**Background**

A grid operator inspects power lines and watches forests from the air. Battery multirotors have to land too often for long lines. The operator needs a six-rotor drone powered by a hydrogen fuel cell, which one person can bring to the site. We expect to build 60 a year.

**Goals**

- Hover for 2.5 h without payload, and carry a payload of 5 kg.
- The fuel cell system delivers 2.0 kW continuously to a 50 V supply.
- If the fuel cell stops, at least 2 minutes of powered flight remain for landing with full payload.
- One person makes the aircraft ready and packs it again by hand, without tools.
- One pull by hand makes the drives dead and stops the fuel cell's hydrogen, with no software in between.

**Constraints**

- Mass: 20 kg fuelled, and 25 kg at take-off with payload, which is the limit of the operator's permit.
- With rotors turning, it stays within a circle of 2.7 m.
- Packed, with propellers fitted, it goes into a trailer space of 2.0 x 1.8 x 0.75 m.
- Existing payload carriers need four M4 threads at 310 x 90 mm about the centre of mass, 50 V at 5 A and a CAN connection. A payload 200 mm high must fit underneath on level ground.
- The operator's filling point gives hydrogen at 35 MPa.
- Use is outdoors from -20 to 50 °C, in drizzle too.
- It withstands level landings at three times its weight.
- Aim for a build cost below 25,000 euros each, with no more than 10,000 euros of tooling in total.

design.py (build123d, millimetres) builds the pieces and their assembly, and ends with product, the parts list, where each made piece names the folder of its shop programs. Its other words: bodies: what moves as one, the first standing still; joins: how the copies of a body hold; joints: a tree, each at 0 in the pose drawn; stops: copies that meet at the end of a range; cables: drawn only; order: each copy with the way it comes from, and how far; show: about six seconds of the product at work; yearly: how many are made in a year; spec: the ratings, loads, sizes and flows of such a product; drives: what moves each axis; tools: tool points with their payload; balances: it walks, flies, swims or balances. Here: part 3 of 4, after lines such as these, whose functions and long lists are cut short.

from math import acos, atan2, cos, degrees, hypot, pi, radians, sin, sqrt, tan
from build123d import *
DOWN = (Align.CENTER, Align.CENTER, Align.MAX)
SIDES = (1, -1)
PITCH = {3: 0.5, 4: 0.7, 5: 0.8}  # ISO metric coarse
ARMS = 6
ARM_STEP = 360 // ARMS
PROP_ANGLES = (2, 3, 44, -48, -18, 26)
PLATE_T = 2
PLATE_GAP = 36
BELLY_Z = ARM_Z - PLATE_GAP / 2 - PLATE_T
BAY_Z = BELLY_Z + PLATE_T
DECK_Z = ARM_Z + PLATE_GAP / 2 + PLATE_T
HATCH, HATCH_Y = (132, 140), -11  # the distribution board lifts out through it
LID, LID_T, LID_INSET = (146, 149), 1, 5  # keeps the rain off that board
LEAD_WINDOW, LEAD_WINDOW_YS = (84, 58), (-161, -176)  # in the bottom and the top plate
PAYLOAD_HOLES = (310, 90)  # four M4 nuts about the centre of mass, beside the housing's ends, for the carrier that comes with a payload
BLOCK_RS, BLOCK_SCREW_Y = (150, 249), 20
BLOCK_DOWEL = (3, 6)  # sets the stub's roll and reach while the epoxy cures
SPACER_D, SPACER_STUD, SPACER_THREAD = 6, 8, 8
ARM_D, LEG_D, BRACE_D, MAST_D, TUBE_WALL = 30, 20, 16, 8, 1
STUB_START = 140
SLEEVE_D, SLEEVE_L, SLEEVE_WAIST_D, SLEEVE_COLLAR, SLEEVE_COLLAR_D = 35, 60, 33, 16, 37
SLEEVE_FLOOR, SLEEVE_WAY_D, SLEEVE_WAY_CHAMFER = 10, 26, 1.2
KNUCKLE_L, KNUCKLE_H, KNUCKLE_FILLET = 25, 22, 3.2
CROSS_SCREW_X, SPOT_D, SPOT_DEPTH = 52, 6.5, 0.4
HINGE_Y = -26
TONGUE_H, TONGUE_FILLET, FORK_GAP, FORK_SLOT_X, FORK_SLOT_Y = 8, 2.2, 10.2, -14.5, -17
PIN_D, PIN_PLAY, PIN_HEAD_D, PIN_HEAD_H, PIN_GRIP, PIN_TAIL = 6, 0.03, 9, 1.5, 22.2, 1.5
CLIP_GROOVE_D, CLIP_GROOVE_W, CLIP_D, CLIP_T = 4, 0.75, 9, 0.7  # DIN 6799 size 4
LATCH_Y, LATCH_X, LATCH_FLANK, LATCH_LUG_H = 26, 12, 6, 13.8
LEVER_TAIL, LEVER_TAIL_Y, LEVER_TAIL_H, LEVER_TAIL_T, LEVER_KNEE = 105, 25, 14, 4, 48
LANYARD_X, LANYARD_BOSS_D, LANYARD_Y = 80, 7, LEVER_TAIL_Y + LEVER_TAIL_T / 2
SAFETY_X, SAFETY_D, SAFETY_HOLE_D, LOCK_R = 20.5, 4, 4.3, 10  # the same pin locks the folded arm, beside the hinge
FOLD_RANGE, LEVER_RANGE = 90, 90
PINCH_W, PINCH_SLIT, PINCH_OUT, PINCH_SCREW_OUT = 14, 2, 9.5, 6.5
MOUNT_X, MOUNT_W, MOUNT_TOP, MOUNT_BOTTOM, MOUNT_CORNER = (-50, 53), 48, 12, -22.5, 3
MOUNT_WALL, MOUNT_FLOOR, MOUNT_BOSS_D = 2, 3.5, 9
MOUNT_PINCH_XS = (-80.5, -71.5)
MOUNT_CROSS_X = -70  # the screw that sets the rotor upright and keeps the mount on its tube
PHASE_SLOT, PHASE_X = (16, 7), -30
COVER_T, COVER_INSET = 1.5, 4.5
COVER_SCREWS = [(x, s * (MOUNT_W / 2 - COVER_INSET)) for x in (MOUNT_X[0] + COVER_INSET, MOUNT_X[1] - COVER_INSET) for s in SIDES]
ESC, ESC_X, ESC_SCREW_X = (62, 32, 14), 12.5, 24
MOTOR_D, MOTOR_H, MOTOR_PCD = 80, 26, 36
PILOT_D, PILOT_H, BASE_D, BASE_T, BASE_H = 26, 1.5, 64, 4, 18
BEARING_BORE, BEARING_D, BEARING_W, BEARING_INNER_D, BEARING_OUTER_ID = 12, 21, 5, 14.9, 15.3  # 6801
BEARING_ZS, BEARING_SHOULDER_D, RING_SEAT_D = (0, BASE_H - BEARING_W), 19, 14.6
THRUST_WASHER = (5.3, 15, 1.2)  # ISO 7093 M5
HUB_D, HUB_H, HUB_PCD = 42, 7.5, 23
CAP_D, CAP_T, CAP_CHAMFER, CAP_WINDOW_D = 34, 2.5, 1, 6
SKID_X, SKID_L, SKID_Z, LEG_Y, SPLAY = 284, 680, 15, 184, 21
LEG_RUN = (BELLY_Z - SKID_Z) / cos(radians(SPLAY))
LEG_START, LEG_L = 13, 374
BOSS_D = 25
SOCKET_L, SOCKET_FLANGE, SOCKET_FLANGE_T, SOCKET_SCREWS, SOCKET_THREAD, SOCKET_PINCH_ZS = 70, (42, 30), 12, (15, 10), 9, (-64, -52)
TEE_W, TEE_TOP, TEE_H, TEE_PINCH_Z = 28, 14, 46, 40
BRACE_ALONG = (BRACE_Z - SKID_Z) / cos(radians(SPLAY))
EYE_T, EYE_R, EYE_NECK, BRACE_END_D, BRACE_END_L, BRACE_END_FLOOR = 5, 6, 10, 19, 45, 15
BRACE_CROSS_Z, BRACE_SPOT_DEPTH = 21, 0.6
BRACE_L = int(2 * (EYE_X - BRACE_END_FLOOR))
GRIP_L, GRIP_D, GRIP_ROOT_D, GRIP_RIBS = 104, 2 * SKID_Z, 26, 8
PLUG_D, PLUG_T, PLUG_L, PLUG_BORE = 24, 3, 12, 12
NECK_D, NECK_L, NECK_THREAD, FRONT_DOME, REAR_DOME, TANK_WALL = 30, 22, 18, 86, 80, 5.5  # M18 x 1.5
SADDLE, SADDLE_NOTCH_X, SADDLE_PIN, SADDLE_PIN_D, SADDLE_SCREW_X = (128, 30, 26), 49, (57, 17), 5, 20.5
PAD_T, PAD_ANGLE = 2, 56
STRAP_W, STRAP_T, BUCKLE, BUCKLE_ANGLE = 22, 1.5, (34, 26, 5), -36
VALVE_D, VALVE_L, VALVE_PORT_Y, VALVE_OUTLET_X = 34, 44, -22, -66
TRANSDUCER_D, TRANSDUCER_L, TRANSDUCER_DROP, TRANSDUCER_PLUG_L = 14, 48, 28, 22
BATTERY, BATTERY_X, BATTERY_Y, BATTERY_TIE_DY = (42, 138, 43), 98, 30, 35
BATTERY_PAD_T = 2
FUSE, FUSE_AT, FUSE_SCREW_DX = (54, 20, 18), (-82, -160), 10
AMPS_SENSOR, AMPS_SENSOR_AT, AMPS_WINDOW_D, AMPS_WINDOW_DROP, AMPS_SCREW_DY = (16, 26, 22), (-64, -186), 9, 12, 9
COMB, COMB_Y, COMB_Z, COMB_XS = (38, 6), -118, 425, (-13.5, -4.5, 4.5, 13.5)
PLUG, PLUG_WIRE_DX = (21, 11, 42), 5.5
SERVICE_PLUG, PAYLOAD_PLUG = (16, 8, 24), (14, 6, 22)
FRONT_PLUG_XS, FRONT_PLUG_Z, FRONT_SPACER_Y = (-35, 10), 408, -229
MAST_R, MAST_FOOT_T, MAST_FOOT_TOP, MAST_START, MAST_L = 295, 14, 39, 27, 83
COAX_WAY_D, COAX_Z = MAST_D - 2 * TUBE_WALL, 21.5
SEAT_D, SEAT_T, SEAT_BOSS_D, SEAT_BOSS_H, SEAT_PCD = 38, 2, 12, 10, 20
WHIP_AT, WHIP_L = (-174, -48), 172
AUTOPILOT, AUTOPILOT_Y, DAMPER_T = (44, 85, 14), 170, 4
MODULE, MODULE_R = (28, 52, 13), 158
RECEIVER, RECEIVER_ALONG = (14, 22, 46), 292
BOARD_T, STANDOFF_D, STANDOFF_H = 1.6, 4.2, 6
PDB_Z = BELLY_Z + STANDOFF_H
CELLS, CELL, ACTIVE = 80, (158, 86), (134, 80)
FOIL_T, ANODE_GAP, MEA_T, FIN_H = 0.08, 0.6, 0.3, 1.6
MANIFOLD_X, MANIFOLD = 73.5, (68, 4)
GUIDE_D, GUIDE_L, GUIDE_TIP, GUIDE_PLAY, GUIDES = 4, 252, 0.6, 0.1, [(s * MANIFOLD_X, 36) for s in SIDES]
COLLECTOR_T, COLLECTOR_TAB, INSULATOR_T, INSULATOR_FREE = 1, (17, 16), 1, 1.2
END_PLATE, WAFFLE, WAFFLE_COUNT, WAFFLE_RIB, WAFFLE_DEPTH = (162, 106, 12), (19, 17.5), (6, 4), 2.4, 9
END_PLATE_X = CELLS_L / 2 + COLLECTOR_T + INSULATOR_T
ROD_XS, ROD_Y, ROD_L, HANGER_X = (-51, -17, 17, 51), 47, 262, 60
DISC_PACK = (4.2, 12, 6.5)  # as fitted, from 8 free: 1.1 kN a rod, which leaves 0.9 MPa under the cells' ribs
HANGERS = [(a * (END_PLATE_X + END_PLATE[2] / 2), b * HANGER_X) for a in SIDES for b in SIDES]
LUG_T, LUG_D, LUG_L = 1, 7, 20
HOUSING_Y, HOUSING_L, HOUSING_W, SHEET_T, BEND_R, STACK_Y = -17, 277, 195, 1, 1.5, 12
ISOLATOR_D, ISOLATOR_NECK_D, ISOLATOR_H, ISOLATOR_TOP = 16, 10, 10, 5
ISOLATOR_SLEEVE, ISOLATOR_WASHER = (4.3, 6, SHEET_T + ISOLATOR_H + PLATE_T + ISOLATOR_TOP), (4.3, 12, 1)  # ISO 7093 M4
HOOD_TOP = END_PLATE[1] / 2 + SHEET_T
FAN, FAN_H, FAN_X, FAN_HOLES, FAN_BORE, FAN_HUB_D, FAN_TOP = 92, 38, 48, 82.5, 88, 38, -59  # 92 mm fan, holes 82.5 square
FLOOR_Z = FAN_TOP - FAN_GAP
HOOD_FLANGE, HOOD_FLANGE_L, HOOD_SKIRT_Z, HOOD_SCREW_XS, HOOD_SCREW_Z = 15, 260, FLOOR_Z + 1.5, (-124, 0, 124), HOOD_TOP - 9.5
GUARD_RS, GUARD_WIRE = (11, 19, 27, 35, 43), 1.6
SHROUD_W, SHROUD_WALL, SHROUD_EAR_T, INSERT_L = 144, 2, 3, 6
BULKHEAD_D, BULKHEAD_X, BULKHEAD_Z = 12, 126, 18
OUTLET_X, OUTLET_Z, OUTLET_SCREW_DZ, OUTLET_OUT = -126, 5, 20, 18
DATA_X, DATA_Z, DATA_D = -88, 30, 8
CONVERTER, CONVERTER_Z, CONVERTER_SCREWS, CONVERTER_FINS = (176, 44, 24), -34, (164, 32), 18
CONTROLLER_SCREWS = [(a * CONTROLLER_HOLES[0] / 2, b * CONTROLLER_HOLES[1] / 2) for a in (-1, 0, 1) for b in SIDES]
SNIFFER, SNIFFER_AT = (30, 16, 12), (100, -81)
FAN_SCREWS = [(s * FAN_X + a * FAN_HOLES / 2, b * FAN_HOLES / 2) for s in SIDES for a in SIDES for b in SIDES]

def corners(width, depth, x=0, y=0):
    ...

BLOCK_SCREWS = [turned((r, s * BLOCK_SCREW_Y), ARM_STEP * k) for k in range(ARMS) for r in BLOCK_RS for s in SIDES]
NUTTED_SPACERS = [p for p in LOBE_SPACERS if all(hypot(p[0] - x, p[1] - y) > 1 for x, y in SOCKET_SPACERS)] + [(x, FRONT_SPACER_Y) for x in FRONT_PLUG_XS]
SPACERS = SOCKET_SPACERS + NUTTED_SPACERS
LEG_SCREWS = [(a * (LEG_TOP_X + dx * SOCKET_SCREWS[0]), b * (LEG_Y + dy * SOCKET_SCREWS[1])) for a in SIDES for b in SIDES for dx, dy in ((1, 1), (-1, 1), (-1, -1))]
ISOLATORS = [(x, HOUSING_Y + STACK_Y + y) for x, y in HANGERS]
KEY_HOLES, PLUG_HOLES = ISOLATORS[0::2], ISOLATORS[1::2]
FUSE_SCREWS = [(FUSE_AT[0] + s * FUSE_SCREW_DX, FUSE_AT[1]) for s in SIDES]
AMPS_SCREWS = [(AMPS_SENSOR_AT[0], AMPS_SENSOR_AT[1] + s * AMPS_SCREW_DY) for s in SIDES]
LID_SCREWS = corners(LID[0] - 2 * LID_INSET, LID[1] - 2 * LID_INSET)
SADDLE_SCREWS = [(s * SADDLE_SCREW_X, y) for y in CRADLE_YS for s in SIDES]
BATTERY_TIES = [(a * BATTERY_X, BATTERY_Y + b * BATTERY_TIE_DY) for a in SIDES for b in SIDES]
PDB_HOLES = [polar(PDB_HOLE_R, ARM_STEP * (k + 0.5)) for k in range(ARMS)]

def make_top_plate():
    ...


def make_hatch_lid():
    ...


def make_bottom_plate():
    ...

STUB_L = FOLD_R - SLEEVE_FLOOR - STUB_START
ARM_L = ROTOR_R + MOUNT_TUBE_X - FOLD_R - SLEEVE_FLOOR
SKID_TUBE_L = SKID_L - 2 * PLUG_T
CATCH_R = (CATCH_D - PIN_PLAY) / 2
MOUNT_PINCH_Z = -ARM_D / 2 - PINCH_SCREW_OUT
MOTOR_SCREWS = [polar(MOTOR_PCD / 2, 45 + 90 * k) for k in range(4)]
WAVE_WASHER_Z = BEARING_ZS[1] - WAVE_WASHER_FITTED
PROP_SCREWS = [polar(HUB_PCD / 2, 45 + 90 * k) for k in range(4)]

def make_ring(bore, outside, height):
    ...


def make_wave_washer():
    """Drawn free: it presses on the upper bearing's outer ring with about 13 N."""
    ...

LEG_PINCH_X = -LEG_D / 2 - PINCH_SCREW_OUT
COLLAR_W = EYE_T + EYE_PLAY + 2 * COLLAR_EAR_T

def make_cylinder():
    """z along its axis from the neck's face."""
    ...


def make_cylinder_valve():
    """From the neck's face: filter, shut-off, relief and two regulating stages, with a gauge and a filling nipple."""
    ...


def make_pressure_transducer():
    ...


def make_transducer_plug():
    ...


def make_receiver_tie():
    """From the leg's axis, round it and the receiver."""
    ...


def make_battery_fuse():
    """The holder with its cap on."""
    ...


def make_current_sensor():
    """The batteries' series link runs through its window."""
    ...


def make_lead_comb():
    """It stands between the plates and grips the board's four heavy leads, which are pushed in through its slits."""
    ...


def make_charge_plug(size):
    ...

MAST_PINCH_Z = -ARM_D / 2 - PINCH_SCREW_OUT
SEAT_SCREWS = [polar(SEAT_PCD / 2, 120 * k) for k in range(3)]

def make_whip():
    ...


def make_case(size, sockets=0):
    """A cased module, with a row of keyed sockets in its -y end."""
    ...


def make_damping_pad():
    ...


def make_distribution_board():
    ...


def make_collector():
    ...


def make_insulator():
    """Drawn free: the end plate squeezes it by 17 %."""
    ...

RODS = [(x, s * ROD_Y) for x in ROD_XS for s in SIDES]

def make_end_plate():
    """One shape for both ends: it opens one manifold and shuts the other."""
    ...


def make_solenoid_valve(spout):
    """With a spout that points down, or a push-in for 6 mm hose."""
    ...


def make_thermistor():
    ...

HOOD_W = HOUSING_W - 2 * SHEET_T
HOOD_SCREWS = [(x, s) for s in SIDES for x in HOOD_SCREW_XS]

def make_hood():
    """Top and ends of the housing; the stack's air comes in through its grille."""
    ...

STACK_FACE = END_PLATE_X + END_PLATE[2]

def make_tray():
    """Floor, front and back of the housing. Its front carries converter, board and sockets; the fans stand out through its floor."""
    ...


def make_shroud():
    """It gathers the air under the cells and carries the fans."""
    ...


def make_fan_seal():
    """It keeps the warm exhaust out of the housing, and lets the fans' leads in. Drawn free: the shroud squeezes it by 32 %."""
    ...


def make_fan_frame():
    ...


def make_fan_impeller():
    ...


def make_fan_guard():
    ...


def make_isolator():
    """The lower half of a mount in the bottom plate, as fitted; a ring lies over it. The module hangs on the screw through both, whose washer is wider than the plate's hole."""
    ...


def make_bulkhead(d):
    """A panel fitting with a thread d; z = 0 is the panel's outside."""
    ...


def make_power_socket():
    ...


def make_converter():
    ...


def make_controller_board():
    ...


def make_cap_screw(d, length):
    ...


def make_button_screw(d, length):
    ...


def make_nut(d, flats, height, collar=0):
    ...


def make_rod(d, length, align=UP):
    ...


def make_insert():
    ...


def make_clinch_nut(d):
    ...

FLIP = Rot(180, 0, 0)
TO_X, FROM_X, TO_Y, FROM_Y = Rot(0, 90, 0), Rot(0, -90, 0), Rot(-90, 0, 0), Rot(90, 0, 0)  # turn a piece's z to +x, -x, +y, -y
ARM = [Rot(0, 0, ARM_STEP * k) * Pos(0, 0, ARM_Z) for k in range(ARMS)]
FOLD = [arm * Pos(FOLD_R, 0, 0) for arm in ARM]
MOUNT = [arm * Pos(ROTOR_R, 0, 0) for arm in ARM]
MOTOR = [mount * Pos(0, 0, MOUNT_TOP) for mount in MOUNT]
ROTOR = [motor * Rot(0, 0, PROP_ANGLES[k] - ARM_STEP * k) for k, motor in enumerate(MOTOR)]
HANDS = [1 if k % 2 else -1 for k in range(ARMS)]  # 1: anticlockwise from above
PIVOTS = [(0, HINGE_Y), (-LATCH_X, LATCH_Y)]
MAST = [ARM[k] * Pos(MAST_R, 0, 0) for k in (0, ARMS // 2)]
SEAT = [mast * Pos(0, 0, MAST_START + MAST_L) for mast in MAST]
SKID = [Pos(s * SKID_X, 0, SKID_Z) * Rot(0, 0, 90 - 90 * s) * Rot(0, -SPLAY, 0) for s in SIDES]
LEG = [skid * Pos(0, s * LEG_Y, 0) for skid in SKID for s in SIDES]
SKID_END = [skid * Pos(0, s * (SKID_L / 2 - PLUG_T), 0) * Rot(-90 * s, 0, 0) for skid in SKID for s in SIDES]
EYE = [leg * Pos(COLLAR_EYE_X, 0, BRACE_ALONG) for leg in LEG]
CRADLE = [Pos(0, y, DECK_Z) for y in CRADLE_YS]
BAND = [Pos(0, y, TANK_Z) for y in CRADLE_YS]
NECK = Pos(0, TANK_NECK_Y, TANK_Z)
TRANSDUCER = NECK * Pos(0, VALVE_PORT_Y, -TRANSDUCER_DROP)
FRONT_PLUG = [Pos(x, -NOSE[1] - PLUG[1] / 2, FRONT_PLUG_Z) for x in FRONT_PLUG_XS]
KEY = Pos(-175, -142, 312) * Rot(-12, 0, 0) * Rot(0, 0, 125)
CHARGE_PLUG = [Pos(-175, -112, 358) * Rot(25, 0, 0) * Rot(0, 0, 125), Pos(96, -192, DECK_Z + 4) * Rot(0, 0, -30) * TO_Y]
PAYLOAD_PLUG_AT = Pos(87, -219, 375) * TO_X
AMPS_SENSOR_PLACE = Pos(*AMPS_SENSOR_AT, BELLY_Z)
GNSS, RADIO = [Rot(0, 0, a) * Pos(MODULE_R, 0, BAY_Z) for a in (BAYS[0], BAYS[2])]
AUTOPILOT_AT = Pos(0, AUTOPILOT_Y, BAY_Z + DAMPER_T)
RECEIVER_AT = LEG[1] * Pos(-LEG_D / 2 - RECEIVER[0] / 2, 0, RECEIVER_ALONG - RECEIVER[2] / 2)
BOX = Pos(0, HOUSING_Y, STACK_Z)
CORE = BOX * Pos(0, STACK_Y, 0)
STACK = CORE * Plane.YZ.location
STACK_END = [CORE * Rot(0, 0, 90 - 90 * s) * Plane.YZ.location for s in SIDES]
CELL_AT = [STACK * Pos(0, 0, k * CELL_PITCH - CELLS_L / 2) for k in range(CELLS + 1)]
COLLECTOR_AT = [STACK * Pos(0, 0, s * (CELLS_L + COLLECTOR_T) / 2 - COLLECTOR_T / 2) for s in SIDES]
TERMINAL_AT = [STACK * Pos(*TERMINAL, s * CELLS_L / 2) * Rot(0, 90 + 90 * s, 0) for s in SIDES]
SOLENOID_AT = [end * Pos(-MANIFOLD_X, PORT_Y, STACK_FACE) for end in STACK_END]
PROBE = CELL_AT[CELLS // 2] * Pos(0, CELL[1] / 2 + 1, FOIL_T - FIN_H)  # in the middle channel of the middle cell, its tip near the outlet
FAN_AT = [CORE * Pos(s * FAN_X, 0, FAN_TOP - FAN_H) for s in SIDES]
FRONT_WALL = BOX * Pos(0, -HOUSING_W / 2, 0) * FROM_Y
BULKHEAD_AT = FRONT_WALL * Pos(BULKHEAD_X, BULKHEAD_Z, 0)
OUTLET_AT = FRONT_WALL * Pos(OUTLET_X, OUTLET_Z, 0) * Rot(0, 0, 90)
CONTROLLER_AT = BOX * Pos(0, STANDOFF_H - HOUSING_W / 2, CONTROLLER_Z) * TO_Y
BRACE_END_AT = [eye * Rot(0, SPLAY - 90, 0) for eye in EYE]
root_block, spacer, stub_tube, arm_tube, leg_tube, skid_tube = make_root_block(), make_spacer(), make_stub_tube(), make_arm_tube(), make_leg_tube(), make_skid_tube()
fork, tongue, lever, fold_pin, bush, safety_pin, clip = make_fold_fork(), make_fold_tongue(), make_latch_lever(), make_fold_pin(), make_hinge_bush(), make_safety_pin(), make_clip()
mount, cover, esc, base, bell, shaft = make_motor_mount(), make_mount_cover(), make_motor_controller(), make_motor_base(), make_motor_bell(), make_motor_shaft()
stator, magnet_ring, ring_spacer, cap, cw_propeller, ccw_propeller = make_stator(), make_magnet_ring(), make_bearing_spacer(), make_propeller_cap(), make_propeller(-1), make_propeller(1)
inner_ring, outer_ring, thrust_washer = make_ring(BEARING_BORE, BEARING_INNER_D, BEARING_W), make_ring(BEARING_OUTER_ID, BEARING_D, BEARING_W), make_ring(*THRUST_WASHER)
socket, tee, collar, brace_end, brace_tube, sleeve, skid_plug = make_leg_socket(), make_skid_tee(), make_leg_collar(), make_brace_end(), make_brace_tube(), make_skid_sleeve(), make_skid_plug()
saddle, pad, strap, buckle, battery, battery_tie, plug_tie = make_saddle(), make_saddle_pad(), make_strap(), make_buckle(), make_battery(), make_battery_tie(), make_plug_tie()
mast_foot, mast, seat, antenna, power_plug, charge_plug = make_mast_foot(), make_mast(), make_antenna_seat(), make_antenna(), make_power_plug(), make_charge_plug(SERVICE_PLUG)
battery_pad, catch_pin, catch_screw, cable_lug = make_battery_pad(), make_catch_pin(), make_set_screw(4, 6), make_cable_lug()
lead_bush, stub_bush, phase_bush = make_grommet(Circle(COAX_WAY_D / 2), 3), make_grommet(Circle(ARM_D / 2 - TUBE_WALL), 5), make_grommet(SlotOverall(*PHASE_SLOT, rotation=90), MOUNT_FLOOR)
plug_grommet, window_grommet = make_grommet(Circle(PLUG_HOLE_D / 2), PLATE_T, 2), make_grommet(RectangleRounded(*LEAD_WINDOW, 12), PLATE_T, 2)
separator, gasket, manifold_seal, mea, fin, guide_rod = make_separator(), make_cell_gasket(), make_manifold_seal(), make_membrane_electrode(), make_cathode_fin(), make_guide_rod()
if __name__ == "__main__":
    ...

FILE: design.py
    collector, insulator, end_plate, isolator, isolator_sleeve, isolator_washer = make_collector(), make_insulator(), make_end_plate(), make_isolator(), make_ring(*ISOLATOR_SLEEVE), make_ring(*ISOLATOR_WASHER)
    isolator_ring = make_ring(ISOLATOR_SLEEVE[1], ISOLATOR_D, ISOLATOR_TOP)
    fan_frame, impeller, fan_guard, insert, clinch_nut, payload_nut = make_fan_frame(), make_fan_impeller(), make_fan_guard(), make_insert(), make_clinch_nut(3), make_clinch_nut(4)
    m3x4, m3x6, m3x8, m3x16, m4x10, m4x25, m4x45, m5x10 = [make_button_screw(*size) for size in ((3, 4), (3, 6), (3, 8), (3, 16), (4, 10), (4, 25), (4, 45), (5, 10))]
    m3x14, m3x25, m3x30, m4x18, m4x50 = [make_cap_screw(*size) for size in ((3, 14), (3, 25), (3, 30), (4, 18), (4, 50))]
    m3_nut, m4_nut, wave_washer = make_nut(3, 5.5, 4, 1.6), make_nut(4, 7, 5, 1.8), make_wave_washer()
    disc_pack = make_ring(*DISC_PACK)  # its ten discs are drawn as one
    strap_pin, block_dowel, tie_rod, standoff = make_rod(SADDLE_PIN_D, SADDLE[1]), make_rod(*BLOCK_DOWEL), make_rod(4, ROD_L, DOWN), make_ring(3, STANDOFF_D, STANDOFF_H)

    assembly = Compound(children=[
        Pos(0, 0, BELLY_Z) * make_bottom_plate(),  # Bottom plate-1
        Pos(0, 0, DECK_Z - PLATE_T) * make_top_plate(),  # Top plate-1
        *[Pos(x, y, BAY_Z) * payload_nut for x, y in corners(*PAYLOAD_HOLES)],  # Payload nut
        Pos(0, HATCH_Y, DECK_Z) * make_hatch_lid(),  # Hatch lid-1
        *[Pos(x, HATCH_Y + y, DECK_Z - PLATE_T) * FLIP * clinch_nut for x, y in LID_SCREWS],  # Lid nut
        *[Pos(x, HATCH_Y + y, DECK_Z + LID_T) * m3x6 for x, y in LID_SCREWS],  # Lid screw, thread lock
        *[Pos(0, y, z) * window_grommet for y, z in zip(LEAD_WINDOW_YS, (BAY_Z, DECK_Z))],  # Window grommet
        *[Pos(x, y, DECK_Z) * plug_grommet for x, y in PLUG_HOLES],  # Plug grommet
        *[arm * Pos(sum(BLOCK_RS) / 2, 0, 0) * root_block for arm in ARM],  # Root block
        *[arm * Pos(BLOCK_RS[1], 0, PLATE_GAP / 2 - BLOCK_DOWEL[1]) * block_dowel for arm in ARM],  # Block dowel
        *[Pos(x, y, DECK_Z) * m4x50 for x, y in BLOCK_SCREWS],  # Block screw
        *[Pos(x, y, BELLY_Z) * FLIP * m4_nut for x, y in BLOCK_SCREWS],  # Block nut
        *[Pos(x, y, BELLY_Z) * FLIP * m3_nut for x, y in NUTTED_SPACERS],  # Spacer nut
        *[Pos(x, y, BAY_Z) * spacer for x, y in SPACERS],  # Spacer
        *[Pos(x, y, DECK_Z) * m3x6 for x, y in SPACERS],  # Spacer screw, thread lock

        *[arm * Pos(STUB_START, 0, 0) * stub_tube for arm in ARM],  # Stub tube
        *[arm * Pos(STUB_START, 0, 0) * FROM_X * stub_bush for arm in ARM],  # Stub bush
        *[fold * fork for fold in FOLD],  # Fold fork
        *[fold * tongue for fold in FOLD],  # Fold tongue
        *[fold * Pos(0, HINGE_Y, 0) * Rot(turn, 0, 0) * Pos(0, 0, TONGUE_H / 2) * bush for fold in FOLD for turn in (0, 180)],  # Hinge bush
        *[fold * Pos(x, y, KNUCKLE_H / 2) * fold_pin for fold in FOLD for x, y in PIVOTS],  # Fold pin
        *[fold * Pos(x, y, KNUCKLE_H / 2 - PIN_GRIP - CLIP_T) * Rot(0, 0, 90 if y < 0 else -90) * clip for fold in FOLD for x, y in PIVOTS],  # Pin clip
        *[fold * lever for fold in FOLD],  # Latch lever
        *[fold * Pos(LATCH_X, LATCH_Y, 0) * catch_pin for fold in FOLD],  # Catch pin
        *[fold * Pos(LATCH_X - CATCH_R - 6, LATCH_Y, 0) * FROM_X * catch_screw for fold in FOLD],  # Catch screw, thread lock
        *[fold * Pos(SAFETY_X, LATCH_Y, KNUCKLE_H / 2) * safety_pin for fold in FOLD],  # Safety pin
        *[fold * Pos(LANYARD_X, LANYARD_Y, LEVER_TAIL_H / 2) * m3x6 for fold in FOLD],  # Lanyard screw, thread lock
        *[fold * Pos(s * CROSS_SCREW_X, 0, SLEEVE_COLLAR_D / 2 - SPOT_DEPTH) * m3x4 for fold in FOLD for s in (-1, 1)],  # Cross screw, thread lock
        *[fold * Pos(SLEEVE_FLOOR, 0, 0) * arm_tube for fold in FOLD],  # Arm tube

        *[at * mount for at in MOUNT],  # Motor mount
        *[at * Pos(PHASE_X, 0, -MOUNT_FLOOR) * FLIP * phase_bush for at in MOTOR],  # Phase bush
        *[at * Pos(x, PINCH_W / 2, MOUNT_PINCH_Z) * TO_Y * m3x14 for at in MOUNT for x in MOUNT_PINCH_XS],  # Mount screw, thread lock
        *[at * Pos(MOUNT_CROSS_X, 0, SLEEVE_D / 2 - SPOT_DEPTH) * m3x4 for at in MOUNT],  # Mount cross screw, thread lock
        *[at * Pos(0, 0, MOUNT_BOTTOM - COVER_T) * cover for at in MOUNT],  # Mount cover
        *[at * Pos(x, y, MOUNT_BOTTOM - COVER_T) * FLIP * m3x6 for at in MOUNT for x, y in COVER_SCREWS],  # Cover screw, thread lock
        *[at * Pos(ESC_X, 0, MOUNT_BOTTOM) * esc for at in MOUNT],  # Motor controller
        *[at * Pos(ESC_X + s * ESC_SCREW_X, 0, MOUNT_BOTTOM - COVER_T) * FLIP * m3x6 for at in MOUNT for s in SIDES],  # Controller screw, thread lock
        *[at * base for at in MOTOR],  # Motor base
        *[at * Pos(x, y, -MOUNT_FLOOR) * FLIP * m4x10 for at in MOTOR for x, y in MOTOR_SCREWS],  # Motor screw, thread lock
        *[at * stator for at in MOTOR],  # Motor stator
        *[at * Pos(0, 0, z) * outer_ring for at in MOTOR for z in BEARING_ZS],  # Bearing outer ring
        *[at * Pos(0, 0, WAVE_WASHER_Z) * wave_washer for at in MOTOR],  # Bearing wave washer
        *[at * Pos(0, 0, z) * inner_ring for at in ROTOR for z in BEARING_ZS],  # Bearing inner ring
        *[at * Pos(0, 0, BEARING_W) * ring_spacer for at in ROTOR],  # Bearing spacer
        *[at * shaft for at in ROTOR],  # Motor shaft
        *[at * bell for at in ROTOR],  # Motor bell
        *[at * magnet_ring for at in ROTOR],  # Magnet ring
        *[at * FLIP * thrust_washer for at in ROTOR],  # Thrust washer
        *[at * FLIP * Pos(0, 0, THRUST_WASHER[2]) * m5x10 for at in ROTOR],  # Thrust screw, thread lock
        *[at * Pos(0, 0, MOTOR_H) * cw_propeller for at in ROTOR[0::2]],  # Propeller CW
        *[at * Pos(0, 0, MOTOR_H) * ccw_propeller for at in ROTOR[1::2]],  # Propeller CCW
        *[at * Pos(0, 0, MOTOR_H + HUB_H) * cap for at in ROTOR],  # Propeller cap
        *[at * Pos(x, y, MOTOR_H + HUB_H + CAP_T) * m3x16 for at in ROTOR for x, y in PROP_SCREWS],  # Hub screw, thread lock
        *[at * Pos(0, 0, MOTOR_H + HUB_H + CAP_T) * m5x10 for at in ROTOR],  # Cap screw, thread lock

        *[leg * Pos(0, 0, LEG_RUN) * socket for leg in LEG],  # Leg socket
        *[Pos(x, y, BAY_Z) * m3x8 for x, y in LEG_SCREWS],  # Socket screw, thread lock
        *[leg * Pos(LEG_PINCH_X, PINCH_W / 2, z) * TO_Y * m3x14 for leg in LEG for z in (TEE_PINCH_Z, *[LEG_RUN + z for z in SOCKET_PINCH_ZS])],  # Leg screw, thread lock
        *[leg * Pos(0, 0, LEG_START) * FROM_X * leg_tube for leg in LEG],  # Leg tube
        *[leg * tee for leg in LEG],  # Skid tee
        *[leg * Pos(BOSS_D / 2, 0, 0) * TO_X * m3x30 for leg in LEG],  # Skid bolt
        *[leg * Pos(-BOSS_D / 2, 0, 0) * FROM_X * m3_nut for leg in LEG],  # Skid nut
        *[skid * Pos(0, PLUG_T - SKID_L / 2, 0) * Rot(0, 90, 0) * Rot(0, 0, 90) * skid_tube for skid in SKID],  # Skid tube
        *[end * Pos(0, 0, -GRIP_L) * sleeve for end in SKID_END],  # Skid sleeve
        *[end * skid_plug for end in SKID_END],  # Skid plug
        *[leg * Pos(0, 0, BRACE_ALONG) * collar for leg in LEG],  # Leg collar
        *[at * brace_end for at in BRACE_END_AT],  # Brace end
        *[at * Pos(BRACE_END_D / 2 - BRACE_SPOT_DEPTH, 0, BRACE_CROSS_Z) * TO_X * m3x25 for at in BRACE_END_AT],  # Brace cross bolt
        *[at * Pos(BRACE_SPOT_DEPTH - BRACE_END_D / 2, 0, BRACE_CROSS_Z) * FROM_X * m3_nut for at in BRACE_END_AT],  # Brace cross nut
        *[Pos(-BRACE_L / 2, s * LEG_Y, EYE[0].position.Z) * brace_tube for s in SIDES],  # Brace tube
        *[eye * Pos(0, COLLAR_W / 2, 0) * TO_Y * m4x18 for eye in EYE],  # Brace bolt
        *[eye * Pos(0, -COLLAR_W / 2, 0) * FROM_Y * m4_nut for eye in EYE],  # Brace nut

        *[at * saddle for at in CRADLE],  # Saddle
        *[Pos(x, y, DECK_Z - PLATE_T) * FLIP * m4x10 for x, y in SADDLE_SCREWS],  # Saddle screw, thread lock
        *[at * Pos(s * SADDLE_PIN[0], -SADDLE[1] / 2, SADDLE_PIN[1]) * TO_Y * strap_pin for at in CRADLE for s in SIDES],  # Strap pin
        *[at * Rot(0, -PAD_ANGLE / 2, 0) * pad for at in BAND],  # Saddle pad
        *[at * strap for at in BAND],  # Strap
        *[at * Rot(0, BUCKLE_ANGLE, 0) * buckle for at in BAND],  # Buckle
        NECK * TO_Y * make_cylinder(),  # Hydrogen cylinder-1
        NECK * make_cylinder_valve(),  # Cylinder valve-1
        TRANSDUCER * make_pressure_transducer(),  # Pressure transducer-1
        TRANSDUCER * Pos(0, 0, -TRANSDUCER_L) * make_transducer_plug(),  # Transducer plug-1

        *[Pos(s * BATTERY_X, BATTERY_Y, DECK_Z) * battery_pad for s in SIDES],  # Battery pad

        *[Pos(s * BATTERY_X, BATTERY_Y, DECK_Z + BATTERY_PAD_T) * battery for s in SIDES],  # Battery
        *[Pos(x, y, DECK_Z) * Rot(0, 0, 0 if x < 0 else 180) * FROM_Y * battery_tie for x, y in BATTERY_TIES],  # Battery tie
        *[at * power_plug for at in FRONT_PLUG],  # Battery plug
        *[Pos(x, FRONT_SPACER_Y, FRONT_PLUG_Z + PLUG[2] / 2) * plug_tie for x in FRONT_PLUG_XS],  # Plug tie
        KEY * power_plug,  # Loop key-1
        *[at * charge_plug for at in CHARGE_PLUG],  # Service plug
        PAYLOAD_PLUG_AT * make_charge_plug(PAYLOAD_PLUG),  # Payload plug-1
        Pos(*FUSE_AT, BELLY_Z) * make_battery_fuse(),  # Battery fuse-1
        *[Pos(x, y, BAY_Z) * m3x6 for x, y in FUSE_SCREWS],  # Fuse screw, thread lock
        AMPS_SENSOR_PLACE * make_current_sensor(),  # Battery current sensor-1
        *[Pos(x, y, BAY_Z) * m3x6 for x, y in AMPS_SCREWS],  # Sensor screw, thread lock
        Pos(0, COMB_Y + COMB[1] / 2, BAY_Z) * FROM_Y * make_lead_comb(),  # Lead comb-1
        *[Pos(x, y, BELLY_Z) * standoff for x, y in PDB_HOLES],  # Standoff
        *[CONTROLLER_AT * Pos(x, y, -STANDOFF_H) * standoff for x, y in CONTROLLER_SCREWS],  # Standoff
        Pos(0, 0, PDB_Z) * make_distribution_board(),  # Distribution board-1
        CONTROLLER_AT * make_controller_board(),  # Fuel cell board-1
        *[Pos(x, y, PDB_Z + BOARD_T) * m3x6 for x, y in PDB_HOLES],  # Board screw, thread lock
        *[CONTROLLER_AT * Pos(x, y, BOARD_T) * m3x6 for x, y in CONTROLLER_SCREWS],  # Board screw, thread lock
        AUTOPILOT_AT * Pos(0, 0, -DAMPER_T) * make_damping_pad(),  # Damping pad-1
        AUTOPILOT_AT * make_case(AUTOPILOT, 4),  # Flight controller-1
        GNSS * make_case(MODULE, 2),  # Satellite receiver-1
        RADIO * make_case(MODULE, 2),  # Telemetry radio-1
        RECEIVER_AT * make_case(RECEIVER),  # Remote receiver-1
        LEG[1] * Pos(0, 0, RECEIVER_ALONG) * make_receiver_tie(),  # Receiver tie-1
        Pos(*WHIP_AT, BELLY_Z) * make_whip(),  # Whip antenna-1
        Pos(*WHIP_AT, BAY_Z) * make_nut(6, 10, 3),  # Whip nut-1
        *[at * mast_foot for at in MAST],  # Mast foot
        *[at * Pos(0, PINCH_W / 2, MAST_PINCH_Z) * TO_Y * m3x14 for at in MAST],  # Mast screw, thread lock
        *[at * Pos(0, 0, MAST_START) * FROM_X * mast for at in MAST],  # Mast
        *[at * Pos(-MAST_FOOT_T / 2, 0, COAX_Z) * FROM_X * lead_bush for at in MAST],  # Lead bush
        *[at * seat for at in SEAT],  # Antenna seat
        *[at * Pos(0, 0, SEAT_T) * antenna for at in SEAT],  # Satellite antenna
        *[at * Pos(x, y, 0) * FLIP * m3x6 for at in SEAT for x, y in SEAT_SCREWS],  # Antenna screw, thread lock

        *[at * separator for at in CELL_AT],  # Separator
        *[at * Pos(0, 0, FOIL_T) * gasket for at in CELL_AT[:-1]],  # Cell gasket
        *[at * Pos(0, 0, FOIL_T + ANODE_GAP) * mea for at in CELL_AT[:-1]],  # Membrane electrode
        *[at * Pos(s * MANIFOLD_X, 0, 0) * Rot(0, 180, 0) * manifold_seal for at in CELL_AT[1:] for s in SIDES],  # Manifold seal
        *[at * Pos(0, 0, -FIN_H) * fin for at in CELL_AT[1:]],  # Cathode fin
        *[at * collector for at in COLLECTOR_AT],  # Collector
        *[at * cable_lug for at in TERMINAL_AT],  # Cable lug
        *[at * Pos(0, 0, LUG_T) * m4x10 for at in TERMINAL_AT],  # Terminal screw
        *[at * Pos(0, 0, -COLLECTOR_T) * FLIP * m4_nut for at in TERMINAL_AT],  # Terminal nut
        *[end * Pos(0, 0, END_PLATE_X - INSULATOR_T) * insulator for end in STACK_END],  # Insulator
        *[end * Pos(0, 0, END_PLATE_X) * end_plate for end in STACK_END],  # End plate
        *[STACK * Pos(x, y, -STACK_FACE) * guide_rod for x, y in GUIDES],  # Guide rod
        *[STACK * Pos(x, y, ROD_L / 2) * tie_rod for x, y in RODS],  # Tie rod
        *[end * Pos(x, y, STACK_FACE) * disc_pack for end in STACK_END for x, y in RODS],  # Rod spring washer
        *[end * Pos(x, y, STACK_FACE + DISC_PACK[2]) * m4_nut for end in STACK_END for x, y in RODS],  # Rod nut
        SOLENOID_AT[0] * make_solenoid_valve(spout=False),  # Inlet valve-1
        SOLENOID_AT[1] * make_solenoid_valve(spout=True),  # Purge valve-1
        PROBE * make_thermistor(),  # Stack thermistor-1
        CORE * make_shroud(),  # Fan shroud-1
        *[CORE * Pos(x, y, -END_PLATE[1] / 2 - SHROUD_EAR_T) * FLIP * m4x10 for x, y in HANGERS],  # Shroud screw, thread lock
        *[CORE * Pos(x, y, FAN_TOP) * FLIP * insert for x, y in FAN_SCREWS],  # Fan insert
        *[at * fan_frame for at in FAN_AT],  # Fan frame
        *[at * impeller for at in FAN_AT],  # Fan impeller
        *[at * fan_guard for at in FAN_AT],  # Fan guard
        *[CORE * Pos(x, y, FAN_TOP - FAN_H - GUARD_WIRE) * FLIP * m4x45 for x, y in FAN_SCREWS],  # Fan screw, thread lock
        BOX * make_hood(),  # Hood-1
        BOX * make_tray(),  # Tray-1
        CORE * Pos(0, 0, FLOOR_Z) * make_fan_seal(),  # Fan seal-1
        *[BOX * Pos(x, s * (HOOD_W / 2 - SHEET_T), HOOD_SCREW_Z) * Rot(90 * s, 0, 0) * clinch_nut for x, s in HOOD_SCREWS],  # Hood nut
        *[BOX * Pos(x, s * HOUSING_W / 2, HOOD_SCREW_Z) * Rot(-90 * s, 0, 0) * m3x4 for x, s in HOOD_SCREWS],  # Hood screw, thread lock
        BOX * Pos(*SNIFFER_AT, HOOD_TOP - SHEET_T) * FLIP * make_case(SNIFFER),  # Hydrogen sensor-1
        *[Pos(x, y, BELLY_Z - ISOLATOR_H) * isolator for x, y in ISOLATORS],  # Isolator
        *[Pos(x, y, BAY_Z) * isolator_ring for x, y in ISOLATORS],  # Isolator ring
        *[Pos(x, y, BAY_Z + ISOLATOR_TOP - ISOLATOR_SLEEVE[2]) * isolator_sleeve for x, y in ISOLATORS],  # Isolator sleeve
        *[Pos(x, y, BAY_Z + ISOLATOR_TOP) * isolator_washer for x, y in ISOLATORS],  # Isolator washer
        *[Pos(x, y, BAY_Z + ISOLATOR_TOP + ISOLATOR_WASHER[2]) * m4x25 for x, y in ISOLATORS],  # Isolator screw, thread lock
        FRONT_WALL * Pos(0, CONVERTER_Z, -SHEET_T) * FLIP * make_converter(),  # Converter-1
        *[FRONT_WALL * Pos(x, z, 0) * m3x6 for x, z in corners(*CONVERTER_SCREWS, 0, CONVERTER_Z)],  # Converter screw, thread lock
        BULKHEAD_AT * make_bulkhead(BULKHEAD_D),  # Gas bulkhead-1
        BULKHEAD_AT * Pos(0, 0, -SHEET_T) * FLIP * make_nut(BULKHEAD_D, 18, 6),  # Bulkhead nut-1
        FRONT_WALL * Pos(DATA_X, DATA_Z, 0) * make_bulkhead(DATA_D),  # Data socket-1
        FRONT_WALL * Pos(DATA_X, DATA_Z, -SHEET_T) * FLIP * make_nut(DATA_D, 13, 4),  # Data socket nut-1
        OUTLET_AT * Pos(0, 0, -SHEET_T) * make_power_socket(),  # Power socket-1
        *[OUTLET_AT * Pos(s * OUTLET_SCREW_DZ, 0, 0) * m3x6 for s in SIDES],  # Power socket screw, thread lock
    ])


# ---------------------------------------------------------------- the product

ABOVE, BELOW, PLUS_X, MINUS_X, PLUS_Y, MINUS_Y = (0, 0, 1), (0, 0, -1), (1, 0, 0), (-1, 0, 0), (0, 1, 0), (0, -1, 0)
WORLD = Location()


def spot(place, x=0, y=0, z=0):
    return [round(v, 3) for v in (place * Pos(x, y, z)).position]


def way(place, direction):
    return [round(v, 6) for v in ((place * Pos(*direction)).position - place.position).normalized()]


def each(name, count, lot=0):
    """The copies of one lot, where each lot has so many."""
    return [f"{name}-{lot * count + k + 1}" for k in range(count)]


def one(name, k=0):
    return f"{name}-{k + 1}"


def put(copies, direction=None, travel=30, place=WORLD):
    step = {"put": copies if isinstance(copies, list) else [copies]}
    return step | {"from": way(place, direction), "travel": travel} if direction else step


def made(folder, material, finish, **more):
    return {"folder": folder, "material": material, "finish": finish, **more}


def bought(name, finish, material, grams, *threads, **more):
    return {"bought": name, "finish": finish, "material": material, "grams": grams, **({"threads": list(threads)} if threads else {}), **more}


def standard(name, finish="stainless steel"):
    return {"bought": name, "finish": finish}


def carbon_tube(d, length):
    bore = d - 2 * TUBE_WALL
    return bought(f"roll-wrapped carbon fibre tube {d} x {bore}, {length} long", "#1e1e21 plastic", "carbon fibre", round(1.55e-3 * pi / 4 * (d ** 2 - bore ** 2) * length, 1))


def thread(d, start, end, male=False, pitch=None):
    return {"male": male, "d": d, "pitch": pitch or PITCH[d], "from": list(start), "to": list(end)}


AL, HARD_AL, SHEET_AL, STAINLESS, FOIL = "aluminium 6061-T6", "aluminium 7075-T6", "aluminium 5052-H32", "stainless steel 303", "titanium grade 2"
BLACK, CARBON, BLACK_STEEL = "#151517 anodised aluminium", "#1e1e21 plastic", "blackened steel"
MOTOR_UNIT = "frameless brushless outrunner motor 7210, 36 slots and 42 magnets, 110 rpm/V, 50 V 1200 W, sensorless"
FAN_UNIT = "axial fan 92 x 92 x 38 with brushless motor, 12 V 45 W, 11000 rpm, PWM and tachometer"
STRAP_UNIT = "polyester webbing strap 22 mm with cam buckle"
TRANSDUCER_UNIT = "pressure transducer 0-40 MPa M10x1, 5 V 0.05 W, with its plug"

pieces = {
    "Bottom plate": made("bottom_plate", "carbon fibre", CARBON),
    "Top plate": made("top_plate", "carbon fibre", CARBON),
    "Hatch lid": made("hatch_lid", SHEET_AL, BLACK),
    "Root block": made("root_block", AL, BLACK),
    "Fold fork": made("fold_fork", HARD_AL, BLACK),
    "Fold tongue": made("fold_tongue", HARD_AL, BLACK),
    "Latch lever": made("latch_lever", HARD_AL, BLACK),
    "Fold pin": made("fold_pin", "stainless steel 420", "stainless steel"),
    "Catch pin": made("catch_pin", STAINLESS, "stainless steel"),
    "Motor mount": made("motor_mount", AL, BLACK),
    "Mount cover": made("mount_cover", SHEET_AL, BLACK),
    "Motor base": made("motor_base", AL, BLACK),
    "Motor bell": made("motor_bell", AL, BLACK),
    "Motor shaft": made("motor_shaft", STAINLESS, "stainless steel"),
    "Bearing spacer": made("bearing_spacer", STAINLESS, "stainless steel"),
    "Propeller cap": made("propeller_cap", AL, BLACK),
    "Leg socket": made("leg_socket", AL, BLACK),
    "Skid tee": made("skid_tee", AL, BLACK),
    "Skid plug": made("skid_plug", "ASA", "#d6cd62 plastic"),
    "Leg collar": made("leg_collar", AL, BLACK),
    "Brace end": made("brace_end", AL, BLACK),
    "Saddle": made("saddle", AL, BLACK),
    "Saddle pad": made("saddle_pad", "rubber EPDM", "black rubber"),
    "Battery pad": made("battery_pad", "rubber EPDM", "black rubber"),
    "Lead comb": made("lead_comb", "rubber EPDM", "black rubber"),
    "Mast foot": made("mast_foot", AL, BLACK),
    "Antenna seat": made("antenna_seat", AL, BLACK),
    "Damping pad": made("damping_pad", "foam", "dark grey foam"),
    "Distribution board": made("distribution_board", "FR4", "black"),
    "Fuel cell board": made("fuel_cell_board", "FR4", "green"),
    "Separator": made("separator", FOIL, "gold"),
    "Cell gasket": made("cell_gasket", "rubber EPDM", "black rubber"),  # 30 Shore A
    "Manifold seal": made("manifold_seal", "rubber EPDM", "black rubber"),  # 30 Shore A
    "Cathode fin": made("cathode_fin", FOIL, "gold"),
    "Collector": made("collector", "copper", "gold"),
    "Insulator": made("insulator", "rubber EPDM", "black rubber"),
    "Guide rod": made("guide_rod", "phenolic laminate", "brown plastic"),
    "End plate": made("end_plate", AL, "anodised aluminium"),
    "Fan shroud": made("fan_shroud", "PA12", "dark grey plastic"),
    "Fan seal": made("fan_seal", "foam", "dark grey foam"),
    "Hood": made("hood", SHEET_AL, BLACK),
    "Tray": made("tray", SHEET_AL, BLACK),

    "Stub tube": carbon_tube(ARM_D, STUB_L),
    "Arm tube": carbon_tube(ARM_D, ARM_L),
    "Leg tube": carbon_tube(LEG_D, LEG_L),
    "Skid tube": carbon_tube(LEG_D, SKID_TUBE_L),
    "Brace tube": carbon_tube(BRACE_D, BRACE_L),
    "Mast": carbon_tube(MAST_D, MAST_L),
    "Motor stator": bought(MOTOR_UNIT, "copper", "steel", 135),
    "Magnet ring": bought(MOTOR_UNIT, BLACK_STEEL, "steel", 68),
    "Motor controller": bought("potted sensorless ESC 14S, 60 V 60 A", "black plastic", "aluminium", 62, *[thread(3, (s * ESC_SCREW_X, 0, 0), (s * ESC_SCREW_X, 0, 6)) for s in SIDES]),
    "Propeller CW": bought("carbon propeller 28 x 9.2 inch, clockwise", "#55565b plastic", "carbon fibre", 78),
    "Propeller CCW": bought("carbon propeller 28 x 9.2 inch, anticlockwise", "#55565b plastic", "carbon fibre", 78),
    "Hydrogen cylinder": bought("Type III hydrogen cylinder 12 L 35 MPa, 196 x 532, filled with 0.29 kg", "#101114 paint", "carbon fibre", 3790, thread(NECK_THREAD, (0, 0, 0), (0, 0, NECK_L), pitch=1.5)),
    "Cylinder valve": bought("hydrogen cylinder valve M18x1.5 with two-stage regulator 35 MPa to 50 kPa, 40 NL/min, relief and gauge", "aluminium", "aluminium", 270,
                             thread(NECK_THREAD, (0, 0, 0), (0, 18, 0), True, 1.5), thread(10, (0, VALVE_PORT_Y, -TRANSDUCER_DROP), (0, VALVE_PORT_Y, 10 - TRANSDUCER_DROP), pitch=1)),
    "Pressure transducer": bought(TRANSDUCER_UNIT, "stainless steel", "stainless steel", 40, thread(10, (0, 0, 0), (0, 0, 8), True, 1)),
    "Transducer plug": bought(TRANSDUCER_UNIT, "black plastic", "plastic", 6),
    "Strap": bought(STRAP_UNIT, "black fabric", "fabric", 16, flexible=True),
    "Buckle": bought(STRAP_UNIT, BLACK_STEEL, "zinc", 18),
    "Battery": bought("lithium polymer battery 6S 22.2 V 4 Ah 45C with protection board and thermistor", "#d4d4d2 plastic", "plastic", 600),
    "Battery tie": bought("releasable cable tie 4.8 x 250", "black plastic", "PA6", 1.5, flexible=True),
    "Plug tie": bought("releasable cable tie 4.8 x 120", "black plastic", "PA6", 0.7, flexible=True),
    "Receiver tie": bought("cable tie 4.8 x 150", "black plastic", "PA6", 0.9, flexible=True),
    "Battery plug": bought("keyed plug and socket with 7 mm contacts, 150 A", "#e8853c plastic", "PA6", 26),
    "Loop key": bought("anti-spark socket with loop key plug, 7 mm contacts 150 A and two pilot contacts 2 A", "#d9a848 plastic", "PA6", 30),
    "Service plug": bought("XT60 plug with cap, 60 A", "#e0b050 plastic", "PA6", 5),
    "Payload plug": bought("XT30 (2+2) socket with cap, 15 A and two signal contacts", "#e0b050 plastic", "PA6", 3),
    "Battery fuse": bought("bolt-down fuse 100 A 58 V in a capped holder", "black plastic", "PA6", 38, *[thread(3, (s * FUSE_SCREW_DX, 0, 0), (s * FUSE_SCREW_DX, 0, -6)) for s in SIDES]),
    "Battery current sensor": bought("Hall current sensor 200 A both ways with a 9 mm window, 5 V 0.08 W", "black plastic", "plastic", 18, *[thread(3, (0, s * AMPS_SCREW_DY, 0), (0, s * AMPS_SCREW_DY, -6)) for s in SIDES]),
    "Cable lug": bought("ring cable lug M4 for 10 AWG", "tin", "copper", 3),
    "Flight controller": bought("flight controller with IMU, barometer and compass, 5 V 3 W", "dark grey plastic", "plastic", 60),
    "Satellite receiver": bought("two-antenna RTK GNSS receiver, 5 V 1.5 W", "dark grey plastic", "plastic", 35),
    "Telemetry radio": bought("telemetry radio 900 MHz, 5 V 3 W, with SMA port", "dark grey plastic", "plastic", 35),
    "Remote receiver": bought("remote control receiver 2.4 GHz, 5 V 0.5 W", "black plastic", "plastic", 18),
    "Satellite antenna": bought("helical GNSS antenna 26 x 56 with its lead and MMCX plug", "black plastic", "plastic", 22, *[thread(3, (x, y, 0), (x, y, 6)) for x, y in SEAT_SCREWS]),
    "Whip antenna": bought("whip antenna 900 MHz on an SMA bulkhead", "black rubber", "plastic", 16, thread(6, (0, 0, 0), (0, 0, 9), True, 0.75)),
    "Lead bush": bought("rubber cable bush for a 6 hole", "black rubber", "rubber EPDM", 0.1),
    "Stub bush": bought("rubber cable bush for a 28 hole", "black rubber", "rubber EPDM", 0.7),
    "Phase bush": bought("oval rubber cable bush for a 16 x 7 slot", "black rubber", "rubber EPDM", 0.2),
    "Plug grommet": bought("rubber grommet for a 28 hole in 2 mm sheet", "black rubber", "rubber EPDM", 0.7),
    "Window grommet": bought("rubber grommet strip for 2 mm sheet, 264 long", "black rubber", "rubber EPDM", 1.9),
    "Skid sleeve": bought("ribbed EPDM foam sleeve 20 x 30 x 104", "black rubber", "rubber EPDM", 20),
    "Membrane electrode": bought("PEM membrane electrode assembly 134 x 80 with ribbed carbon paper, in a film frame 158 x 86", "#2a2a2a plastic", "carbon paper", 5),
    "Inlet valve": bought("2/2 hydrogen solenoid valve, M5 banjo with sealing ring, normally closed, 12 V 3 W", "stainless steel", "stainless steel", 55, thread(5, (0, 0, 0), (0, 0, -6), True)),
    "Purge valve": bought("2/2 hydrogen solenoid valve, M5 banjo with sealing ring, normally closed, 12 V 3 W, for purging", "stainless steel", "stainless steel", 55, thread(5, (0, 0, 0), (0, 0, -6), True)),
    "Fan frame": bought(FAN_UNIT, "black plastic", "plastic", 160),
    "Fan impeller": bought(FAN_UNIT, "black plastic", "plastic", 90),
    "Fan guard": bought("wire finger guard for a 92 mm fan", BLACK_STEEL, "stainless steel", 18),
    "Stack thermistor": bought("NTC thermistor 10k in a polyimide sheath, 1.6 x 1.2 x 60", "brown plastic", "plastic", 0.3),
    "Hydrogen sensor": bought("hydrogen leak sensor 0-4 %, 5 V 0.3 W", "dark grey plastic", "plastic", 10),
    "Converter": bought("buck-boost DC-DC converter 44-85 V to 50 V 55 A with current setpoint, contactor, fuse and 12 V 10 A auxiliary output", "aluminium", "aluminium", 480,
                        *[thread(3, (x, y, 0), (x, y, 7)) for x, y in corners(*CONVERTER_SCREWS)]),
    "Isolator": bought("silicone isolation bush 6 x 16 x 10 with a neck for a 10 hole", "black rubber", "silicone", 2.2),
    "Isolator ring": bought("silicone isolation ring 6 x 16 x 5", "black rubber", "silicone", 1),
    "Isolator sleeve": bought("spacer sleeve 4.3 x 6 x 18", "stainless steel", "stainless steel", 2),
    "Isolator washer": bought("ISO 7093 washer M4", "stainless steel", "stainless steel", 0.8),
    "Rod spring washer": bought("pack of ten disc springs 4.2 x 12 x 0.6, nested in pairs, 8 high free, 1.1 kN at 6.5", "stainless steel", "stainless steel", 4.7),
    "Bearing wave washer": bought("bearing preload wave washer 18 x 20.6 x 0.3, three waves, 1.2 high free", "stainless steel", "stainless steel", 0.2, flexible=True),
    "Gas bulkhead": bought("push-in bulkhead union M12x1 for 6 mm hose", "nickel", "brass", 14, thread(BULKHEAD_D, (0, 0, 0), (0, 0, -12), True, 1)),
    "Data socket": bought("M8 panel socket, 8 poles, keyed", "nickel", "brass", 7, thread(DATA_D, (0, 0, 0), (0, 0, -12), True, 0.5)),
    "Power socket": bought("keyed two-pole panel socket with its plug, 7 mm contacts, 70 A continuous, 150 A peak", "black plastic", "PA6", 30,
                           *[thread(3, (s * OUTLET_SCREW_DZ, 0, 0), (s * OUTLET_SCREW_DZ, 0, -6)) for s in SIDES]),
    "Spacer": bought("round spacer M3 x 36, male and female", BLACK, "aluminium", 2.7, thread(3, (0, 0, 0), (0, 0, -SPACER_STUD), True), thread(3, (0, 0, PLATE_GAP), (0, 0, PLATE_GAP - SPACER_THREAD))),
    "Hinge bush": bought("flanged plain bush 6 x 8 x 4", "bronze", "bronze", 1.3),
    "Safety pin": bought("quick-release pin 4 x 22 with a sprung ball, a knob and a lanyard", "stainless steel", "stainless steel", 7),
    "Thrust washer": bought("ISO 7093 washer M5", "stainless steel", "stainless steel", 1.5),

    **dict.fromkeys(("Bearing outer ring", "Bearing inner ring"), standard("BEARING 6801", "steel")),
    **dict.fromkeys(("Spacer screw, thread lock", "Cover screw, thread lock", "Controller screw, thread lock", "Board screw, thread lock", "Antenna screw, thread lock", "Lid screw, thread lock",
                     "Converter screw, thread lock", "Power socket screw, thread lock", "Fuse screw, thread lock", "Sensor screw, thread lock", "Lanyard screw, thread lock"), standard("ISO7380 M3x6")),
    **dict.fromkeys(("Cross screw, thread lock", "Mount cross screw, thread lock", "Hood screw, thread lock"), standard("ISO7380 M3x4")),
    **dict.fromkeys(("Motor screw, thread lock", "Saddle screw, thread lock", "Terminal screw", "Shroud screw, thread lock"), standard("ISO7380 M4x10")),
    **dict.fromkeys(("Mount screw, thread lock", "Leg screw, thread lock", "Mast screw, thread lock"), standard("ISO4762 M3x14", BLACK_STEEL)),
    **dict.fromkeys(("Thrust screw, thread lock", "Cap screw, thread lock"), standard("ISO7380 M5x10")),
    **dict.fromkeys(("Spacer nut", "Skid nut", "Brace cross nut"), standard("ISO10511 M3")),
    **dict.fromkeys(("Block nut", "Brace nut", "Terminal nut", "Rod nut"), standard("ISO10511 M4")),
    **dict.fromkeys(("Hood nut", "Lid nut"), standard("CLINCH M3")),
    "Block screw": standard("ISO4762 M4x50"),
    "Block dowel": standard("ISO2338 {}x{}".format(*BLOCK_DOWEL)),
    "Catch screw, thread lock": standard("ISO4026 M4x6"),
    "Hub screw, thread lock": standard("ISO7380 M3x16", BLACK_STEEL),
    "Socket screw, thread lock": standard("ISO7380 M3x8"),
    "Skid bolt": standard("ISO4762 M3x30", BLACK_STEEL),
    "Brace bolt": standard("ISO4762 M4x18", BLACK_STEEL),
    "Brace cross bolt": standard("ISO4762 M3x25", BLACK_STEEL),
    "Fan screw, thread lock": standard("ISO7380 M4x45"),
    "Isolator screw, thread lock": standard("ISO7380 M4x25"),
    "Strap pin": standard(f"ISO2338 {SADDLE_PIN_D}x{SADDLE[1]}"),
    "Pin clip": standard(f"DIN6799 {CLIP_GROOVE_D}") | {"flexible": True},
    "Tie rod": standard(f"ROD M4x{ROD_L}"),
    "Standoff": standard(f"STANDOFF M3x{STANDOFF_H}"),
    "Payload nut": standard("CLINCH M4"),
    "Fan insert": standard(f"INSERT M4x{INSERT_L}", "brass"),
    "Bulkhead nut": standard("ISO4035 M12x1"),
    "Data socket nut": standard("ISO4035 M8x0.5"),
    "Whip nut": standard("ISO4035 M6x0.75"),
}

bodies, joints, stops, drives, joins, order = {"frame": []}, [], [], [], [], []


def propeller(k):
    return one("Propeller CCW" if HANDS[k] > 0 else "Propeller CW", k // 2)


def across(k):
    """The turn that sets propeller k square to its arm, as it must be for folding."""
    return (ARM_STEP * k - PROP_ANGLES[k]) % 180 - 90


for k, fold in enumerate(FOLD):
    arm, rotor, latch, lock = (f"{name} {k + 1}" for name in ("arm", "rotor", "latch", "safety pin"))
    before = (k - 1) % ARMS
    outer, inner, bushes, pins, clips, cross = (each(name, 2, k) for name in ("Bearing outer ring", "Bearing inner ring", "Hinge bush", "Fold pin", "Pin clip", "Cross screw, thread lock"))
    fork_k, tongue_k, lever_k, catch_k, safety_k, stub_k, tube_k, mount_k, cover_k, esc_k, base_k, stator_k, shaft_k, bell_k, ring_k = (one(name, k) for name in (
        "Fold fork", "Fold tongue", "Latch lever", "Catch pin", "Safety pin", "Stub tube", "Arm tube", "Motor mount", "Mount cover", "Motor controller", "Motor base", "Motor stator", "Motor shaft", "Motor bell", "Magnet ring"))
    block_k, stub_bush_k, phase_bush_k, catch_screw_k, lanyard_screw_k, mount_cross_k, wave_k = (one(name, k) for name in (
        "Root block", "Stub bush", "Phase bush", "Catch screw, thread lock", "Lanyard screw, thread lock", "Mount cross screw, thread lock", "Bearing wave washer"))
    bodies[arm] = [tongue_k, *bushes, catch_k, catch_screw_k, cross[1], tube_k, mount_k, mount_cross_k, phase_bush_k, cover_k, esc_k, base_k, stator_k, *outer, wave_k,
                   *each("Mount screw, thread lock", 2, k), *each("Cover screw, thread lock", 4, k), *each("Controller screw, thread lock", 2, k), *each("Motor screw, thread lock", 4, k)]
    bodies[rotor] = [shaft_k, bell_k, ring_k, *inner, propeller(k), *each("Hub screw, thread lock", 4, k), *[one(name, k) for name in ("Bearing spacer", "Thrust washer", "Thrust screw, thread lock", "Propeller cap", "Cap screw, thread lock")]]
    bodies[latch], bodies[lock] = [lever_k, lanyard_screw_k], [safety_k]
    joints += [
        # The latch holds the arm open, and the safety pin, moved to the hole beside the hinge, holds it folded
        {"name": f"fold {k + 1}", "type": "hinge", "on": "frame", "moves": arm, "at": spot(fold, *PIVOTS[0]), "axis": BELOW, "range": [0, FOLD_RANGE], "holds_by": [lever_k, catch_k],
         "after": {lock: KNUCKLE_H + 5, latch: LEVER_RANGE, rotor: across(k), f"rotor {before + 1}": across(before)}},
        {"name": latch, "type": "hinge", "on": "frame", "moves": latch, "at": spot(fold, *PIVOTS[1]), "axis": ABOVE, "range": [0, LEVER_RANGE], "holds_by": [safety_k, lever_k], "after": {lock: KNUCKLE_H + 5}},
        {"name": lock, "type": "slide", "on": latch, "moves": lock, "at": spot(fold, SAFETY_X, LATCH_Y), "axis": ABOVE, "range": [0, KNUCKLE_H + 5], "comes_out": True},
        {"name": rotor, "type": "hinge", "on": arm, "moves": rotor, "at": spot(MOTOR[k], z=BASE_H / 2), "axis": ABOVE},
    ]
    stops += [{"joint": f"fold {k + 1}", "at": at, "between": [tongue_k, fork_k]} for at in (0, FOLD_RANGE)] + [{"joint": latch, "at": at, "between": [lever_k, fork_k]} for at in (0, LEVER_RANGE)]
    drives.append({"joint": rotor, "by": [stator_k, ring_k], "rated": 1.6, "peak": 2.8, "speed": 3600 * 6})
    joins += [[stub_k, fork_k, "glue"], [tube_k, tongue_k, "glue"], [tube_k, mount_k, "clamp"], [stator_k, base_k, "glue"], [ring_k, bell_k, "glue"], [shaft_k, bell_k, "press"],
              *[[bush_k, tongue_k, "glue"] for bush_k in bushes], [outer[0], base_k, "glue"],
              [block_k, stub_k, "glue"], [one("Block dowel", k), block_k, "press"], [stub_bush_k, stub_k, "glue"], [phase_bush_k, mount_k, "glue"]]
    order += [
        {"group": f"bell {k + 1}", "steps": [put(bell_k), put(shaft_k, BELOW), put(ring_k, BELOW)]},
        {"group": f"motor {k + 1}", "steps": [put(base_k), put([outer[0], inner[0]], BELOW), put(one("Bearing spacer", k), ABOVE), put(wave_k, ABOVE), put([outer[1], inner[1]], ABOVE), put(stator_k, ABOVE),
                                               put(f"@bell {k + 1}", ABOVE), put(one("Thrust washer", k), BELOW), put(one("Thrust screw, thread lock", k), BELOW)]},
        {"group": f"cover {k + 1}", "steps": [put(cover_k), put(esc_k, ABOVE), put(each("Controller screw, thread lock", 2, k), BELOW)]},
        {"group": f"drive {k + 1}", "steps": [put(mount_k), put(phase_bush_k, BELOW, 45), put(f"@motor {k + 1}", ABOVE), put(each("Motor screw, thread lock", 4, k), BELOW, 45), put(f"@cover {k + 1}", BELOW), put(each("Cover screw, thread lock", 4, k), BELOW)]},
        {"group": f"tongue {k + 1}", "steps": [put(tongue_k), put(bushes[0], ABOVE), put(bushes[1], BELOW), put(catch_k, ABOVE), put(catch_screw_k, MINUS_X, 20, fold), put(tube_k, PLUS_X, 60, fold), put(cross[1], ABOVE)]},
        {"group": arm, "steps": [put(fork_k), put(stub_k, MINUS_X, 60, fold), put(cross[0], ABOVE), put(f"@tongue {k + 1}", PLUS_X, 30, fold),
                                 put(lever_k, PLUS_Y, 30, fold) | {"turn": {"at": spot(fold, *PIVOTS[1]), "axis": ABOVE, "angle": 30}}, put(pins, ABOVE, 40),
                                 put(clips[0], MINUS_Y, 20, fold), put(clips[1], PLUS_Y, 20, fold), put(safety_k, ABOVE, 40), put(lanyard_screw_k, ABOVE),
                                 put(f"@drive {k + 1}", PLUS_X, 45, fold), put(mount_cross_k, ABOVE), put(each("Mount screw, thread lock", 2, k), PLUS_Y, 35, fold)]},
    ]

for k, at in enumerate(FAN_AT):
    fan = f"fan {k + 1}"
    bodies[fan] = [one("Fan impeller", k)]
    joints.append({"name": fan, "type": "hinge", "on": "frame", "moves": fan, "at": spot(at, z=FAN_H / 2), "axis": BELOW})
    drives.append({"joint": fan, "by": [one("Fan frame", k), one("Fan impeller", k)], "rated": 0.03, "peak": 0.05, "speed": 11000 * 6})

# Each bipolar plate is finished first: its fin is welded on, the two are coated, and its seals are bonded to both faces.
for k in range(CELLS + 1):
    separator_k, steps = one("Separator", k), []
    if k:
        joins += [[one("Cathode fin", k - 1), separator_k, "weld"], *[[seal, separator_k, "glue"] for seal in each("Manifold seal", 2, k - 1)]]
        steps += [put(one("Cathode fin", k - 1), MINUS_X, 5), put(each("Manifold seal", 2, k - 1), MINUS_X, 5)]
    if k < CELLS:
        joins.append([one("Cell gasket", k), separator_k, "glue"])
        steps.append(put(one("Cell gasket", k), PLUS_X, 5))
    order.append({"group": f"bipolar plate {k + 1}", "steps": [put(separator_k), *steps]})

# The stack is laid up on its guide rods from the purge end, and closed in a press to 8.8 kN. Then the tie rods go in and take the load over.
# Until then a pointed stacking tube 4 x 0.5 x 45, which belongs to the press, stands on each guide rod and guides the last cells and the second end plate.
layers = ["Insulator-2", "Collector-2", "@bipolar plate 1", *[layer for k in range(CELLS) for layer in (one("Membrane electrode", k), f"@bipolar plate {k + 2}")], "Collector-1", "Insulator-1", "End plate-1"]
joins += [["Collector-2", "Separator-1", "glue"], ["Collector-1", one("Separator", CELLS), "glue"]]  # conductive epoxy, which seals the manifolds
joins += [[copy, "Fan shroud-1", "press"] for copy in each("Fan insert", 8)]  # set in hot
# Sheet metal holds pressed-in nuts and standoffs; in the laminate they are bonded, and the lid's nuts, which hang under the plate, are pressed in with the epoxy
joins += [[copy, sheet, how] for name, count, sheet, how in (("Hood nut", 6, "Hood-1", "press"), ("Lid nut", 4, "Top plate-1", "press"), ("Payload nut", 4, "Bottom plate-1", "glue")) for copy in each(name, count)]
joins += [[copy, sheet, how] for lot, (sheet, how) in enumerate((("Bottom plate-1", "glue"), ("Tray-1", "press"))) for copy in each("Standoff", 6, lot)]
joins += [[rod, "End plate-2", "glue"] for rod in each("Guide rod", 2)]
joins += [["Stack thermistor-1", one("Cathode fin", CELLS // 2 - 1), "glue"], ["Hydrogen sensor-1", "Hood-1", "glue"], ["Fan seal-1", "Tray-1", "glue"]]
